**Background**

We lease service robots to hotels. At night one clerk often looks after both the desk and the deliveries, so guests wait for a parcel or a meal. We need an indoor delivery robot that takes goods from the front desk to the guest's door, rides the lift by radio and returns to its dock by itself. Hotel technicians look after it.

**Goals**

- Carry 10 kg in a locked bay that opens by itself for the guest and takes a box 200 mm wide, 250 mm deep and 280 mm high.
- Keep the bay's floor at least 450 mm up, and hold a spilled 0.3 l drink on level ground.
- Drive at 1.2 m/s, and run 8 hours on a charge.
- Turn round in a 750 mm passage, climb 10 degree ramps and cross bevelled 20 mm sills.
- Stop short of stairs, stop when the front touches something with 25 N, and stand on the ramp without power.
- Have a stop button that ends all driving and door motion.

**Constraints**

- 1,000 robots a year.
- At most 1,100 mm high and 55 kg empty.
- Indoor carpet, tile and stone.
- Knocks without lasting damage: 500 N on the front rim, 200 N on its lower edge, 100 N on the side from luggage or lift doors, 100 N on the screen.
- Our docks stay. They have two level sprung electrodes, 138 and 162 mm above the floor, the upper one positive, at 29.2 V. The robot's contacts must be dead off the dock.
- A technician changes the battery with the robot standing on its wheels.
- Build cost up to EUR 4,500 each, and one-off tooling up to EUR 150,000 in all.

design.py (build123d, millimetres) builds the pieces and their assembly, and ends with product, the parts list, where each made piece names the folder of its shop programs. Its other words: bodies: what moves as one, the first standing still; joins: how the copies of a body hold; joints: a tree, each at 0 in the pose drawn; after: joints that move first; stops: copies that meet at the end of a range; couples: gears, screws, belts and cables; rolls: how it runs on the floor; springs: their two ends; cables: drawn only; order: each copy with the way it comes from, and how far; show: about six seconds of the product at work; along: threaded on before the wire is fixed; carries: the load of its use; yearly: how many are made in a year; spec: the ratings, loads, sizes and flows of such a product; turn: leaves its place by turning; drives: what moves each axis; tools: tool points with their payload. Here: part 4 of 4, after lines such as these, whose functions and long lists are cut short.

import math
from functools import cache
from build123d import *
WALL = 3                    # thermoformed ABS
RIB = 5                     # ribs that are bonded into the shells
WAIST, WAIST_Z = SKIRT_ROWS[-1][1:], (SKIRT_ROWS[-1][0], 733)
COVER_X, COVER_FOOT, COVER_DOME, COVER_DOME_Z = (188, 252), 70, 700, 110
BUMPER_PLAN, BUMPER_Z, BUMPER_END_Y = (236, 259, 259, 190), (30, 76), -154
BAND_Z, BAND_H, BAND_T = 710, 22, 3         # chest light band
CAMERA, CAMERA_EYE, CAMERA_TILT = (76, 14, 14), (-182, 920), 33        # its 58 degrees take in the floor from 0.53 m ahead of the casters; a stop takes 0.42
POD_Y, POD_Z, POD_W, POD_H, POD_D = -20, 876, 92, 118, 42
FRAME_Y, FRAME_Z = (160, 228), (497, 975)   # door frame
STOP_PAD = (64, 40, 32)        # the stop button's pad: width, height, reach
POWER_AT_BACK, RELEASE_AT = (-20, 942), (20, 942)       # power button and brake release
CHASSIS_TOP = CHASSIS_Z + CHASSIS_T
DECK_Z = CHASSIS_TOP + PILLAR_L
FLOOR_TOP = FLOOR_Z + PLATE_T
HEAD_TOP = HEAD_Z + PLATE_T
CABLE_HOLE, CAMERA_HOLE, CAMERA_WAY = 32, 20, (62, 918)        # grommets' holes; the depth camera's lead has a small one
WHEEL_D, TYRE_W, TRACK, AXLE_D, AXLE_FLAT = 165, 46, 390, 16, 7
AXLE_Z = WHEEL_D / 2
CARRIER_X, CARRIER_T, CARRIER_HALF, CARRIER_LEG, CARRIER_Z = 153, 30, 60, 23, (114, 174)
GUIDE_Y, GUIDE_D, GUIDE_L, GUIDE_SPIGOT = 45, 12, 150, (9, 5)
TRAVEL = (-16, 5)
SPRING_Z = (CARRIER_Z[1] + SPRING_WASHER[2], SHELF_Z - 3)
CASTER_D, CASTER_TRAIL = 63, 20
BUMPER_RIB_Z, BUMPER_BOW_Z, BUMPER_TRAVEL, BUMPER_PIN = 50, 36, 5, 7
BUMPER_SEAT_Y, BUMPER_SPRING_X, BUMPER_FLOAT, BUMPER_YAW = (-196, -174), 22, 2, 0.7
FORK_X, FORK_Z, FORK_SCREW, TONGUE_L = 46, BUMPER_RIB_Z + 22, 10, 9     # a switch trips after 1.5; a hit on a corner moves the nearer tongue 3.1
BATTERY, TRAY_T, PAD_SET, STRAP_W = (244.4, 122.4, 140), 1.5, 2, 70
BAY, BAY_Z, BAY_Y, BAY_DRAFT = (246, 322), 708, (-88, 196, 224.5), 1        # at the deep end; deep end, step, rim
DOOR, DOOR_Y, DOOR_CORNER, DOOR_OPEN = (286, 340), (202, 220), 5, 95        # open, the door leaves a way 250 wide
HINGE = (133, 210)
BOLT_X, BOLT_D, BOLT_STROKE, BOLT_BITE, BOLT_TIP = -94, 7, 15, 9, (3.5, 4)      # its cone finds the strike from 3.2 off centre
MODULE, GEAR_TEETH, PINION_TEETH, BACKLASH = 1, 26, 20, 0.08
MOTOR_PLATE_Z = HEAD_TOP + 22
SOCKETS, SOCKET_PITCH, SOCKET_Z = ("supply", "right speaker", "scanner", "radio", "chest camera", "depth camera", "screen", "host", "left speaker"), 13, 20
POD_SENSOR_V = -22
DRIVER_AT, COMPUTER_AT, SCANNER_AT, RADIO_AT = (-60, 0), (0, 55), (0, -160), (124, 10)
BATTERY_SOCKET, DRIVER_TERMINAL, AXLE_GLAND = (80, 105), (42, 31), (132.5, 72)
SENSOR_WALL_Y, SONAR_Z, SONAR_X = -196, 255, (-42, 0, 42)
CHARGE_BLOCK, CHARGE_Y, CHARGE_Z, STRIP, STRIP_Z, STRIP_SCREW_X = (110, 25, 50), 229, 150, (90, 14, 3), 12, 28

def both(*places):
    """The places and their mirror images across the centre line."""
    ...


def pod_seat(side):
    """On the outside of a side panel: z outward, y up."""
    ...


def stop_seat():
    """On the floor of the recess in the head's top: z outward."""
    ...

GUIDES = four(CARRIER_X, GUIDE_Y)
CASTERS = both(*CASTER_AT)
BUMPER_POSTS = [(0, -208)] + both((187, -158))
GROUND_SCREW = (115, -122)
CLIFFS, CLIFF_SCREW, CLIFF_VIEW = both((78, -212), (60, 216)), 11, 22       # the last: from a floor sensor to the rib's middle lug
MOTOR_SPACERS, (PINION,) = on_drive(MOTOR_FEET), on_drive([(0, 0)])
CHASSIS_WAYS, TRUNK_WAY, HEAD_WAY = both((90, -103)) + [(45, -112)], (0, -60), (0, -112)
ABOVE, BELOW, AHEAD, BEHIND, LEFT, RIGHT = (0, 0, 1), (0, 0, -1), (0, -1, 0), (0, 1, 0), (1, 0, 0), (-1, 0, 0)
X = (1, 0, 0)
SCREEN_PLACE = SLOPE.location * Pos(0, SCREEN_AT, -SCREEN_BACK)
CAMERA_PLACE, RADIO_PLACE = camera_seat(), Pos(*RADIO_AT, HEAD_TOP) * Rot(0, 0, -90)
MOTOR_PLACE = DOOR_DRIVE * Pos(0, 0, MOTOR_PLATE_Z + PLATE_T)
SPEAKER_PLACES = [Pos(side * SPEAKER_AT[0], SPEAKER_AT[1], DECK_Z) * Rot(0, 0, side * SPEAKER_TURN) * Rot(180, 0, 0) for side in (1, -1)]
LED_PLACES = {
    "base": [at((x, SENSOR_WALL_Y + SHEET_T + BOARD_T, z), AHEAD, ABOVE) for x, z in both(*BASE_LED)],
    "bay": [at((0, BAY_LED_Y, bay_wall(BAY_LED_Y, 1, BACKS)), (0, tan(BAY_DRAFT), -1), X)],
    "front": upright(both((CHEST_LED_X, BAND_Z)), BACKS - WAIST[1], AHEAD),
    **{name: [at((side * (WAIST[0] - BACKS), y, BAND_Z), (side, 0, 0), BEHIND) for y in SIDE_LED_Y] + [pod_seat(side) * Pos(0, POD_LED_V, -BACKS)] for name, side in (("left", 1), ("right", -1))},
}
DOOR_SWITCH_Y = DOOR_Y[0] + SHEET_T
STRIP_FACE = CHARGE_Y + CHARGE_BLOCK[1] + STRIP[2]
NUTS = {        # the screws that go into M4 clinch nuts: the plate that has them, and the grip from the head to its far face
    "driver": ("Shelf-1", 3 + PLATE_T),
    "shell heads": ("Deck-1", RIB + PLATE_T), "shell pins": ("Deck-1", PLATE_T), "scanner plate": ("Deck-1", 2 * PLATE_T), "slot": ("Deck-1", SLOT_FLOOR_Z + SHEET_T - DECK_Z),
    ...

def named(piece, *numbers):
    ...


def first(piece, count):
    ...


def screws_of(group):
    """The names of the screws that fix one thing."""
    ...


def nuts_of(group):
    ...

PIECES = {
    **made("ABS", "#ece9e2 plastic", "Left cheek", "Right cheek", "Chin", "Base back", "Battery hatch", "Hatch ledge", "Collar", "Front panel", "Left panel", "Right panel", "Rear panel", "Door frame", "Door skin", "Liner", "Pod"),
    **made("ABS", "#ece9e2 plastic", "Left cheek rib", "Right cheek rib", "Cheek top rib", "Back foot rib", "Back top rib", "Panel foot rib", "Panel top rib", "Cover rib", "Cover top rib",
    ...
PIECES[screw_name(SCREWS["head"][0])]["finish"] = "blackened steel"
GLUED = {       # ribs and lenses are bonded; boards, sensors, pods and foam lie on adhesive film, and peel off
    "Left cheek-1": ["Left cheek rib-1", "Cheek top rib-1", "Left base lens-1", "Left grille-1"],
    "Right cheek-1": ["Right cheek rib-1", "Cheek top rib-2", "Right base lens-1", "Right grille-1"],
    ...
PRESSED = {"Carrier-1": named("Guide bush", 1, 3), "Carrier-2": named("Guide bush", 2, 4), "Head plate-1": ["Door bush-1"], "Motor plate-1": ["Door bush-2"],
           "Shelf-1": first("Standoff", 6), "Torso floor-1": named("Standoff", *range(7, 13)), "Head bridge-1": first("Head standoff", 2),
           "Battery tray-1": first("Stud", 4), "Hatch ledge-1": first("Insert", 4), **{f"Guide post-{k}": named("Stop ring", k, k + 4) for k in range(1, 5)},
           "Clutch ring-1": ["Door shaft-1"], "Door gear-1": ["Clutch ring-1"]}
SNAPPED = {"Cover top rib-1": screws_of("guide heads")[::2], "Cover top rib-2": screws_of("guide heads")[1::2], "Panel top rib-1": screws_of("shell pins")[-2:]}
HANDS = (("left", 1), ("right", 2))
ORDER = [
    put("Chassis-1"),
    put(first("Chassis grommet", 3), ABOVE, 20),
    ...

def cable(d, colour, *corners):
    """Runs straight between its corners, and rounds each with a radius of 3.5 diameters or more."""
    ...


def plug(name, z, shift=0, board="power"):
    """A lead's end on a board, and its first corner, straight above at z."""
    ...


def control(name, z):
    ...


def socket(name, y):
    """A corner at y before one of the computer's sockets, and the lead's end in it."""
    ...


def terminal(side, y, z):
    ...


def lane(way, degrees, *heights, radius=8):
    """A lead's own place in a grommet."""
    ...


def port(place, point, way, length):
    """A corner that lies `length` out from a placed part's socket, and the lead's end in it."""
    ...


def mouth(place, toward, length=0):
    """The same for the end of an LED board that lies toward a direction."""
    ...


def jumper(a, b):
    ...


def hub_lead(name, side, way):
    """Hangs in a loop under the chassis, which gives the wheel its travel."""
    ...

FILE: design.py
def side_leads(name, side, k):
    base, front, flank, pod = LED_PLACES["base"][k::2], LED_PLACES["front"][k], LED_PLACES[name][:3], LED_PLACES[name][3]
    band_y, band_x = mouth(front, LEFT)[1].Y, mouth(flank[0], AHEAD)[1].X
    sensor = port(pod_seat(side), (0, POD_SENSOR_V + 11, 12), (0, 1, 0), 9.6)
    way = CHASSIS_WAYS[k]
    return [
        *[cable(2.5, "grey", *plug(f"{name} floor", z, shift), *lane(way, 90 + side * turn, z, 75, radius=8.5), (x, y - math.copysign(6.5, y), 75))
          for (x, y), z, shift, turn in ((CLIFFS[k], 274, -1.5, 135), (CLIFFS[k + 2], 279, 1.5, 45))],
        cable(2.5, "grey", *plug("bumper", 278, side * 1.5), *lane(CHASSIS_WAYS[2], 90 - side * 90, 278, FORK_Z - 4, radius=3), (side * FORK_X, -150, FORK_Z - 4), (side * FORK_X, BUMPER_SEAT_Y[1], FORK_Z - 4)),
        cable(2.5, "black", *plug(f"{name} light", 283), (side * 60, -110, 283), *mouth(base[1], ABOVE, 18)), jumper(*base),
        cable(3, "black", *port(SPEAKER_PLACES[k], (0, -14, 25), (0, -1, 0), 20)[::-1], *lane(TRUNK_WAY, 90 - side * 120, 317, FLOOR_TOP + SOCKET_Z), *socket(f"{name} speaker", -30)),
        cable(2.5, "black", *control(f"{name} band", 640), *mouth(front, (-side, 0, 0), 18)),
        # The band's and the pod sensor's leads hang in loops, and are plugged in with the side panel 150 off its seat
        cable(2.5, "black", *mouth(front, (side, 0, 0), 14)[::-1], (side * 124, band_y + 8, 610), (band_x - side * 6, -124, 610), *mouth(flank[0], AHEAD, 14)), jumper(*flank[:2]), jumper(*flank[1:]),
        cable(2.5, "black", *control(f"{name} pod light", 560), *lane(HEAD_WAY, 90 - side * 90, 640, 906, radius=10), *mouth(pod, AHEAD, 25)),
        cable(2.5, "grey", *control(f"{name} pod", 850), (side * 100, -150, 850), (side * 100, -150, 750), (side * 160, -112, 750), (side * 166, -112, 855), (side * 166, POD_Y, sensor[0].Z), *sensor),
    ]


BATTERY_Y, BATTERY_Z = BATTERY[1] / 2 + 4, CHASSIS_TOP + TRAY_T + BATTERY_SOCKET[1]
# Rails, all from the battery (25.6 V, 30 A peak) through the power board:
#   drive    25.6 V, 16 A, fuse F1 25 A, relay K1 -> wheel driver -> both hub motors (phases, Hall sensors, encoder and brake in one lead each)
#            The driver's capacitors are first charged through 22 ohm (1.2 A); the controller closes K1 when the driver reports 23 V, and refuses if it still does with K1 off
#   logic    25.6 V, 3.6 A, fuse F2, power button -> computer (1.5 A with its fan, both cameras over USB and both speakers), and the 12 V converter
#   12 V     4 A of the converter's 5 -> scanner, K1, K2; trunk -> control board -> screen, radio, 15 LED boards (Q2 band, pods and base, Q3 bay lamp), 5 V converter, stop and run
#   stop     12 V, 2.2 A, through one break contact of the stop button -> door motor's bridge U4 (limit 1.64 A), solenoid (Q1)
#   run      12 V, 5 mA, through the other, with no capacitor on it -> controller, the wheel driver's stop input, precharge, and the timer that keeps K1 and K2 on for 0.8 to 1.05 s more.
#            The driver brakes from 1.2 m/s in 0.7 s by itself; then its supply is cut and the spring brakes hold
#   5 V      0.4 A, on the control board -> sonar and pod sensors (RS485), floor sensors and bumper switches (trunk); 3.3 V -> door motor's encoder, door switch in series with the bolt's
#            Each floor sensor and each bumper switch has its own input, and holds it low while it sees its light: a lost light or a broken lead stops the robot
#   charge   29.2 V, 4 A, from the strips through two diodes side by side, which keep them dead off the dock, and fuse F3 7.5 A
# CAN joins control board, wheel driver and battery. The computer talks to control board, scanner, cameras, screen and radio.
# Leads end in keyed plugs, and no two that are wired differently fit each other; the charging strips and the chassis' ground screw take ring lugs. Plugs, lugs and cable ties aren't drawn
CABLES = [
    cable(7, "red", (BATTERY_SOCKET[0] + 8, BATTERY_Y, BATTERY_Z), (BATTERY_SOCKET[0] + 8, 118, BATTERY_Z), (BATTERY_SOCKET[0] + 8, 118, 310), *plug("battery", 310)[::-1]),
    cable(3, "grey", (BATTERY_SOCKET[0] - 8, BATTERY_Y, BATTERY_Z), (BATTERY_SOCKET[0] - 8, 91, BATTERY_Z), (BATTERY_SOCKET[0] - 8, 91, 296), *plug("battery bus", 296)[::-1]),
    cable(7, "red", *plug("drive", 310), *terminal(1, 40, 310)),
    cable(3, "grey", *plug("driver bus", 295), *terminal(1, -15, 295)),
    cable(4, "black", *plug("brakes", 302), *terminal(-1, -20, 302)),       # joins the brake cores of the motors' leads
    hub_lead("left", 1, CHASSIS_WAYS[0]), hub_lead("right", -1, CHASSIS_WAYS[1]),
    *[cable(3, colour, *plug("charge", z, shift), (STRIP_SCREW_X, y, z), (STRIP_SCREW_X, y, CHARGE_Z + level_z), (STRIP_SCREW_X, STRIP_FACE - 35, CHARGE_Z + level_z))
      for colour, shift, y, z, level_z in (("red", 2, 185, 290, STRIP_Z), ("black", -2, 175, 284, -STRIP_Z))],
    cable(3, "grey", *plug("sonar", 280), (25, -150, 280), (25, -150, 222), (25, SENSOR_WALL_Y - 8, 222), (25, SENSOR_WALL_Y - 8, SONAR_Z - 12)),
    cable(7, "black", *plug("trunk", 280), *lane(TRUNK_WAY, 0, 320, 490, radius=0), *control("trunk", 490)[::-1]),
    cable(3, "black", *plug("scanner", 316), (9, SCANNER_AT[1], 316), (9, SCANNER_AT[1], DECK_Z)),
    cable(4, "blue", (-9, SCANNER_AT[1], DECK_Z), (-9, SCANNER_AT[1], 308), (-20, -120, 308), *lane(TRUNK_WAY, -110, 308, FLOOR_TOP + SOCKET_Z), *socket("scanner", -25)),
    cable(4, "black", *plug("computer", 306), *lane(TRUNK_WAY, 130, 306, FLOOR_TOP + SOCKET_Z), *socket("supply", -25)),
    cable(4, "black", *plug("button", 312), *lane(TRUNK_WAY, 50, 312, 510), *lane(HEAD_WAY, 120, 510, 908, radius=10), (-112, 60, 925), (-112, 150, 925), (POWER_AT_BACK[0], 175, POWER_AT_BACK[1]),
          (POWER_AT_BACK[0], FRAME_Y[1] - 26, POWER_AT_BACK[1])),
    cable(3, "black", (POWER_AT_BACK[0] + 8, FRAME_Y[1] - 22, POWER_AT_BACK[1]), (RELEASE_AT[0] - 8, FRAME_Y[1] - 22, RELEASE_AT[1])),
    cable(4, "red", *control("stop", 650), (20, -128, 700), *lane(HEAD_WAY, 285, 760, 926, radius=10), *port(stop_seat(), (0, 0, -37), BELOW, 22)),
    cable(4, "blue", *control("host", 478), *socket("host", -30)),
    cable(2.5, "black", *control("lamp", 879), *mouth(LED_PLACES["bay"][0], LEFT, 20)),
    cable(5, "black", *control("motor", 560), *lane(HEAD_WAY, 30, 640, 914, radius=9), (-94, 40, 914), (-94, 136, 933), *port(MOTOR_PLACE, (0, -105, 18), AHEAD, 20)),
    cable(3, "black", *control("bolt", 560), *lane(HEAD_WAY, 150, 640, 914, radius=10), (-100, 60, 915), (-100, HINGE[1] - 9, 915)),
    cable(2.5, "grey", *control("door switch", 560), *lane(HEAD_WAY, 210, 640, 902, radius=10), (-106, 60, 902), (-106, 155, 902), (0, 155, HEAD_TOP + 4), (0, DOOR_SWITCH_Y - 14, HEAD_TOP + 4)),
    cable(3, "black", *control("screen", 560), *lane(HEAD_WAY, 240, 640, 918, radius=10), *port(SCREEN_PLACE, (-20, 0, 0), BELOW, 30)),
    cable(3, "black", *control("radio", 560), *lane(HEAD_WAY, 90, 640, 906, radius=10), *port(RADIO_PLACE, (-10, -28, 16), AHEAD, 50)),
    cable(4, "blue", *socket("screen", -40)[::-1], *lane(HEAD_WAY, 320, 500, 918), *port(SCREEN_PLACE, (20, 0, 0), BELOW, 30)),
    cable(4, "blue", *socket("radio", -40)[::-1], *lane(HEAD_WAY, 90, 500, 908, radius=4), *port(RADIO_PLACE, (10, -28, 16), AHEAD, 40)),
    cable(4, "blue", *socket("depth camera", -40)[::-1], *lane(HEAD_WAY, 270, 500, CAMERA_WAY[1], radius=4), (CAMERA_WAY[0], -116, CAMERA_WAY[1]),
          *port(CAMERA_PLACE, (CAMERA[0] / 2, -4, 7), LEFT, CAMERA_WAY[0] - CAMERA[0] / 2)),
    cable(4, "blue", *socket("chest camera", -40)[::-1], (0, -140, 505), (0, -140, BAND_Z), (0, WALL + 6 - WAIST[1], BAND_Z)),
    cable(3, "green", *plug("frame", 278), (*GROUND_SCREW, 278), (*GROUND_SCREW, CHASSIS_TOP + 4)),
    *side_leads("left", 1, 0), *side_leads("right", -1, 1),
]

product = {
    "name": "Hotel delivery robot",
    "yearly": 1000,
    "pieces": PIECES,
    "bodies": {
        "frame": [],
        **{f"{name} carrier": [f"Carrier-{k}", f"Axle cap-{k}", f"Hub stator-{k}", *PRESSED[f"Carrier-{k}"], *named("Spring washer", k, k + 2), *screws_of(f"clamp {k}")] for name, k in HANDS},
        **{f"{name} wheel": [f"Hub wheel-{k}"] for name, k in HANDS},
        **{f"caster fork {k}": [f"Caster fork-{k}"] for k in range(1, 5)},
        **{f"caster wheel {k}": [f"Caster wheel-{k}"] for k in range(1, 5)},
        "bumper": ["Bumper-1", *GLUED["Bumper-1"]],
        "door": ["Door plate-1", *GLUED["Door plate-1"], "Drive block-1", *first("Door block", 2), "Door shaft-1", "Clutch ring-1", "Door gear-1", *screws_of("door")],
        "pinion": ["Pinion-1", "Door motor shaft-1", *screws_of("pinion")],
        "bolt": ["Bolt-1"],
    },
    "joins": [*[[base, other, "glue"] for base, others in GLUED.items() for other in others], *[[other, base, "press"] for base, others in PRESSED.items() for other in others],
              *[[nut, plate, "press"] for group, (plate, _) in NUTS.items() for nut in nuts_of(group)], *[[fork, head, "snap"] for fork, heads in SNAPPED.items() for head in heads],
              ["Spill tray-1", "Liner-1", "rests"]],
    "joints": [
        *[joint for (name, _), side in zip(HANDS, (1, -1)) for joint in (
            {"name": f"{name} suspension", "type": "slide", "on": "frame", "moves": f"{name} carrier", "at": [side * CARRIER_X, GUIDE_Y, CARRIER_Z[0]], "axis": ABOVE, "range": TRAVEL},
            {"name": f"{name} wheel", "type": "hinge", "on": f"{name} carrier", "moves": f"{name} wheel", "at": [side * TRACK / 2, 0, AXLE_Z], "axis": X})],
        *[joint for k, (x, y) in enumerate(CASTERS, 1) for joint in (
            {"name": f"swivel {k}", "type": "hinge", "on": "frame", "moves": f"caster fork {k}", "at": [x, y, 76], "axis": ABOVE},
            {"name": f"caster {k}", "type": "hinge", "on": f"caster fork {k}", "moves": f"caster wheel {k}", "at": [x, y + CASTER_TRAIL, CASTER_D / 2], "axis": X})],
        {"name": "bumper", "type": "turn-slide", "on": "frame", "moves": "bumper", "at": [*BUMPER_POSTS[0], BUMPER_RIB_Z], "axis": BEHIND, "about": ABOVE,
         "range": {"slide": [0, BUMPER_TRAVEL], "turn": [-BUMPER_YAW, BUMPER_YAW]}, "after": {"bumper.slide": BUMPER_TRAVEL / 2}},
        {"name": "bolt", "type": "slide", "on": "frame", "moves": "bolt", "at": [BOLT_X, HINGE[1], HEAD_TOP + 10], "axis": ABOVE, "range": [0, BOLT_STROKE]},
        {"name": "door", "type": "hinge", "on": "frame", "moves": "door", "at": [*HINGE, BAY_Z], "axis": BELOW, "range": [0, DOOR_OPEN], "after": {"bolt": BOLT_STROKE}},
        {"name": "pinion", "type": "hinge", "on": "frame", "moves": "pinion", "at": [*PINION, MOTOR_PLATE_Z], "axis": BELOW},
    ],
    "stops": [*[stop for name, k in HANDS for stop in ({"joint": f"{name} suspension", "at": TRAVEL[0], "between": [f"Carrier-{k}", f"Stop ring-{k}"]},
                                                      {"joint": f"{name} suspension", "at": TRAVEL[1], "between": [f"Spring washer-{k}", f"Stop ring-{k + 4}"]})],
              *[{"joint": "bumper.slide", "at": end, "between": ["Bumper rib-1", "Bumper post-1"]} for end in (0, BUMPER_TRAVEL)],
              {"joint": "door", "at": 0, "between": ["Door plate-1", "Door buffer-1"]}],
    "couples": [{"follows": "pinion", "drive": "door", "ratio": -GEAR_TEETH / PINION_TEETH, "between": ["Pinion-1", "Door gear-1"]}],
    "springs": [*[{"copy": f"Wheel spring-{k}", "from": [f"{'left' if x > 0 else 'right'} carrier", [x, y, SPRING_Z[0]]], "to": ["frame", [x, y, SPRING_Z[1]]]} for k, (x, y) in enumerate(GUIDES, 1)],
                *[{"copy": f"Bumper spring-{k}", "from": ["bumper", [x, BUMPER_SEAT_Y[0], z]], "to": ["frame", [x, BUMPER_SEAT_Y[1], z]]}
                  for k, (x, z) in enumerate(both((BUMPER_SPRING_X, BUMPER_RIB_Z + RIB / 2)), 1)]],
    "rolls": {"along": AHEAD, "wheels": [*[[f"{name} wheel", f"Hub wheel-{k}"] for name, k in HANDS], *[[f"caster {k}", f"Caster wheel-{k}"] for k in range(1, 5)]]},
    "drives": [*[{"joint": f"{name} wheel", "by": [f"Hub stator-{k}", f"Hub wheel-{k}"], "rated": 6, "peak": 15, "speed": 835, "brake": True} for name, k in HANDS],      # 1.2 m/s
               {"joint": "door", "by": ["Door motor-1", "Door motor shaft-1"], "rated": 2.4, "peak": 5, "speed": 45, "brake": True},       # the worm locks itself; the bridge's current limit sets the peak
               {"joint": "bolt", "by": ["Solenoid-1", "Bolt-1"], "rated": 5, "peak": 10, "speed": 120}],
    "tools": [{"on": "Liner-1", "at": [0, 54, 640], "payload_kg": 10}],
    "carries": [{"on": ["Liner-1"], "newtons": 100}],
    "cables": CABLES,
    "order": ORDER,
    "show": [{"move": {"roll": 700}, "seconds": 2}, {"light": True, "seconds": 0.4}, {"move": {"bolt": BOLT_STROKE}, "seconds": 0.3}, {"move": {"door": DOOR_OPEN}, "seconds": 1.5},
             {"move": {"door": 0}, "seconds": 1.5}, {"move": {"bolt": 0}, "seconds": 0.3}, {"move": {"roll": 0}, "seconds": 1.6}],
    "spec": {"size": [2 * COVER_X[1], 2 * BUMPER_PLAN[1], (stop_seat() * Pos(0, -STOP_PAD[1] / 2, STOP_PAD[2])).position.Z], "grams": 47000,
             "volts": 25.6, "watts": 60, "run_hours": 8,
             "loads": [{"joint": "door", "newton_metres": 6},       # the clutch slips
                       {"on": "Bumper-1", "newtons": 500, "way": BEHIND, "at": [0, -BUMPER_PLAN[1], sum(BUMPER_Z) / 2]},       # a knock on a wall
                       {"on": "Bumper-1", "newtons": 200, "way": BEHIND, "at": [0, 4 - BUMPER_PLAN[1], BUMPER_Z[0]]},       # pushing a kerb until the tyres slip
                       {"on": "Wheel cover-1", "newtons": 100, "way": RIGHT, "at": [COVER_X[1] - 13, 0, 245]},       # a lift's door, or a suitcase
                       {"on": "Screen-1", "newtons": 100, "way": BELOW, "at": list(SCREEN_PLACE.position)}]},
}
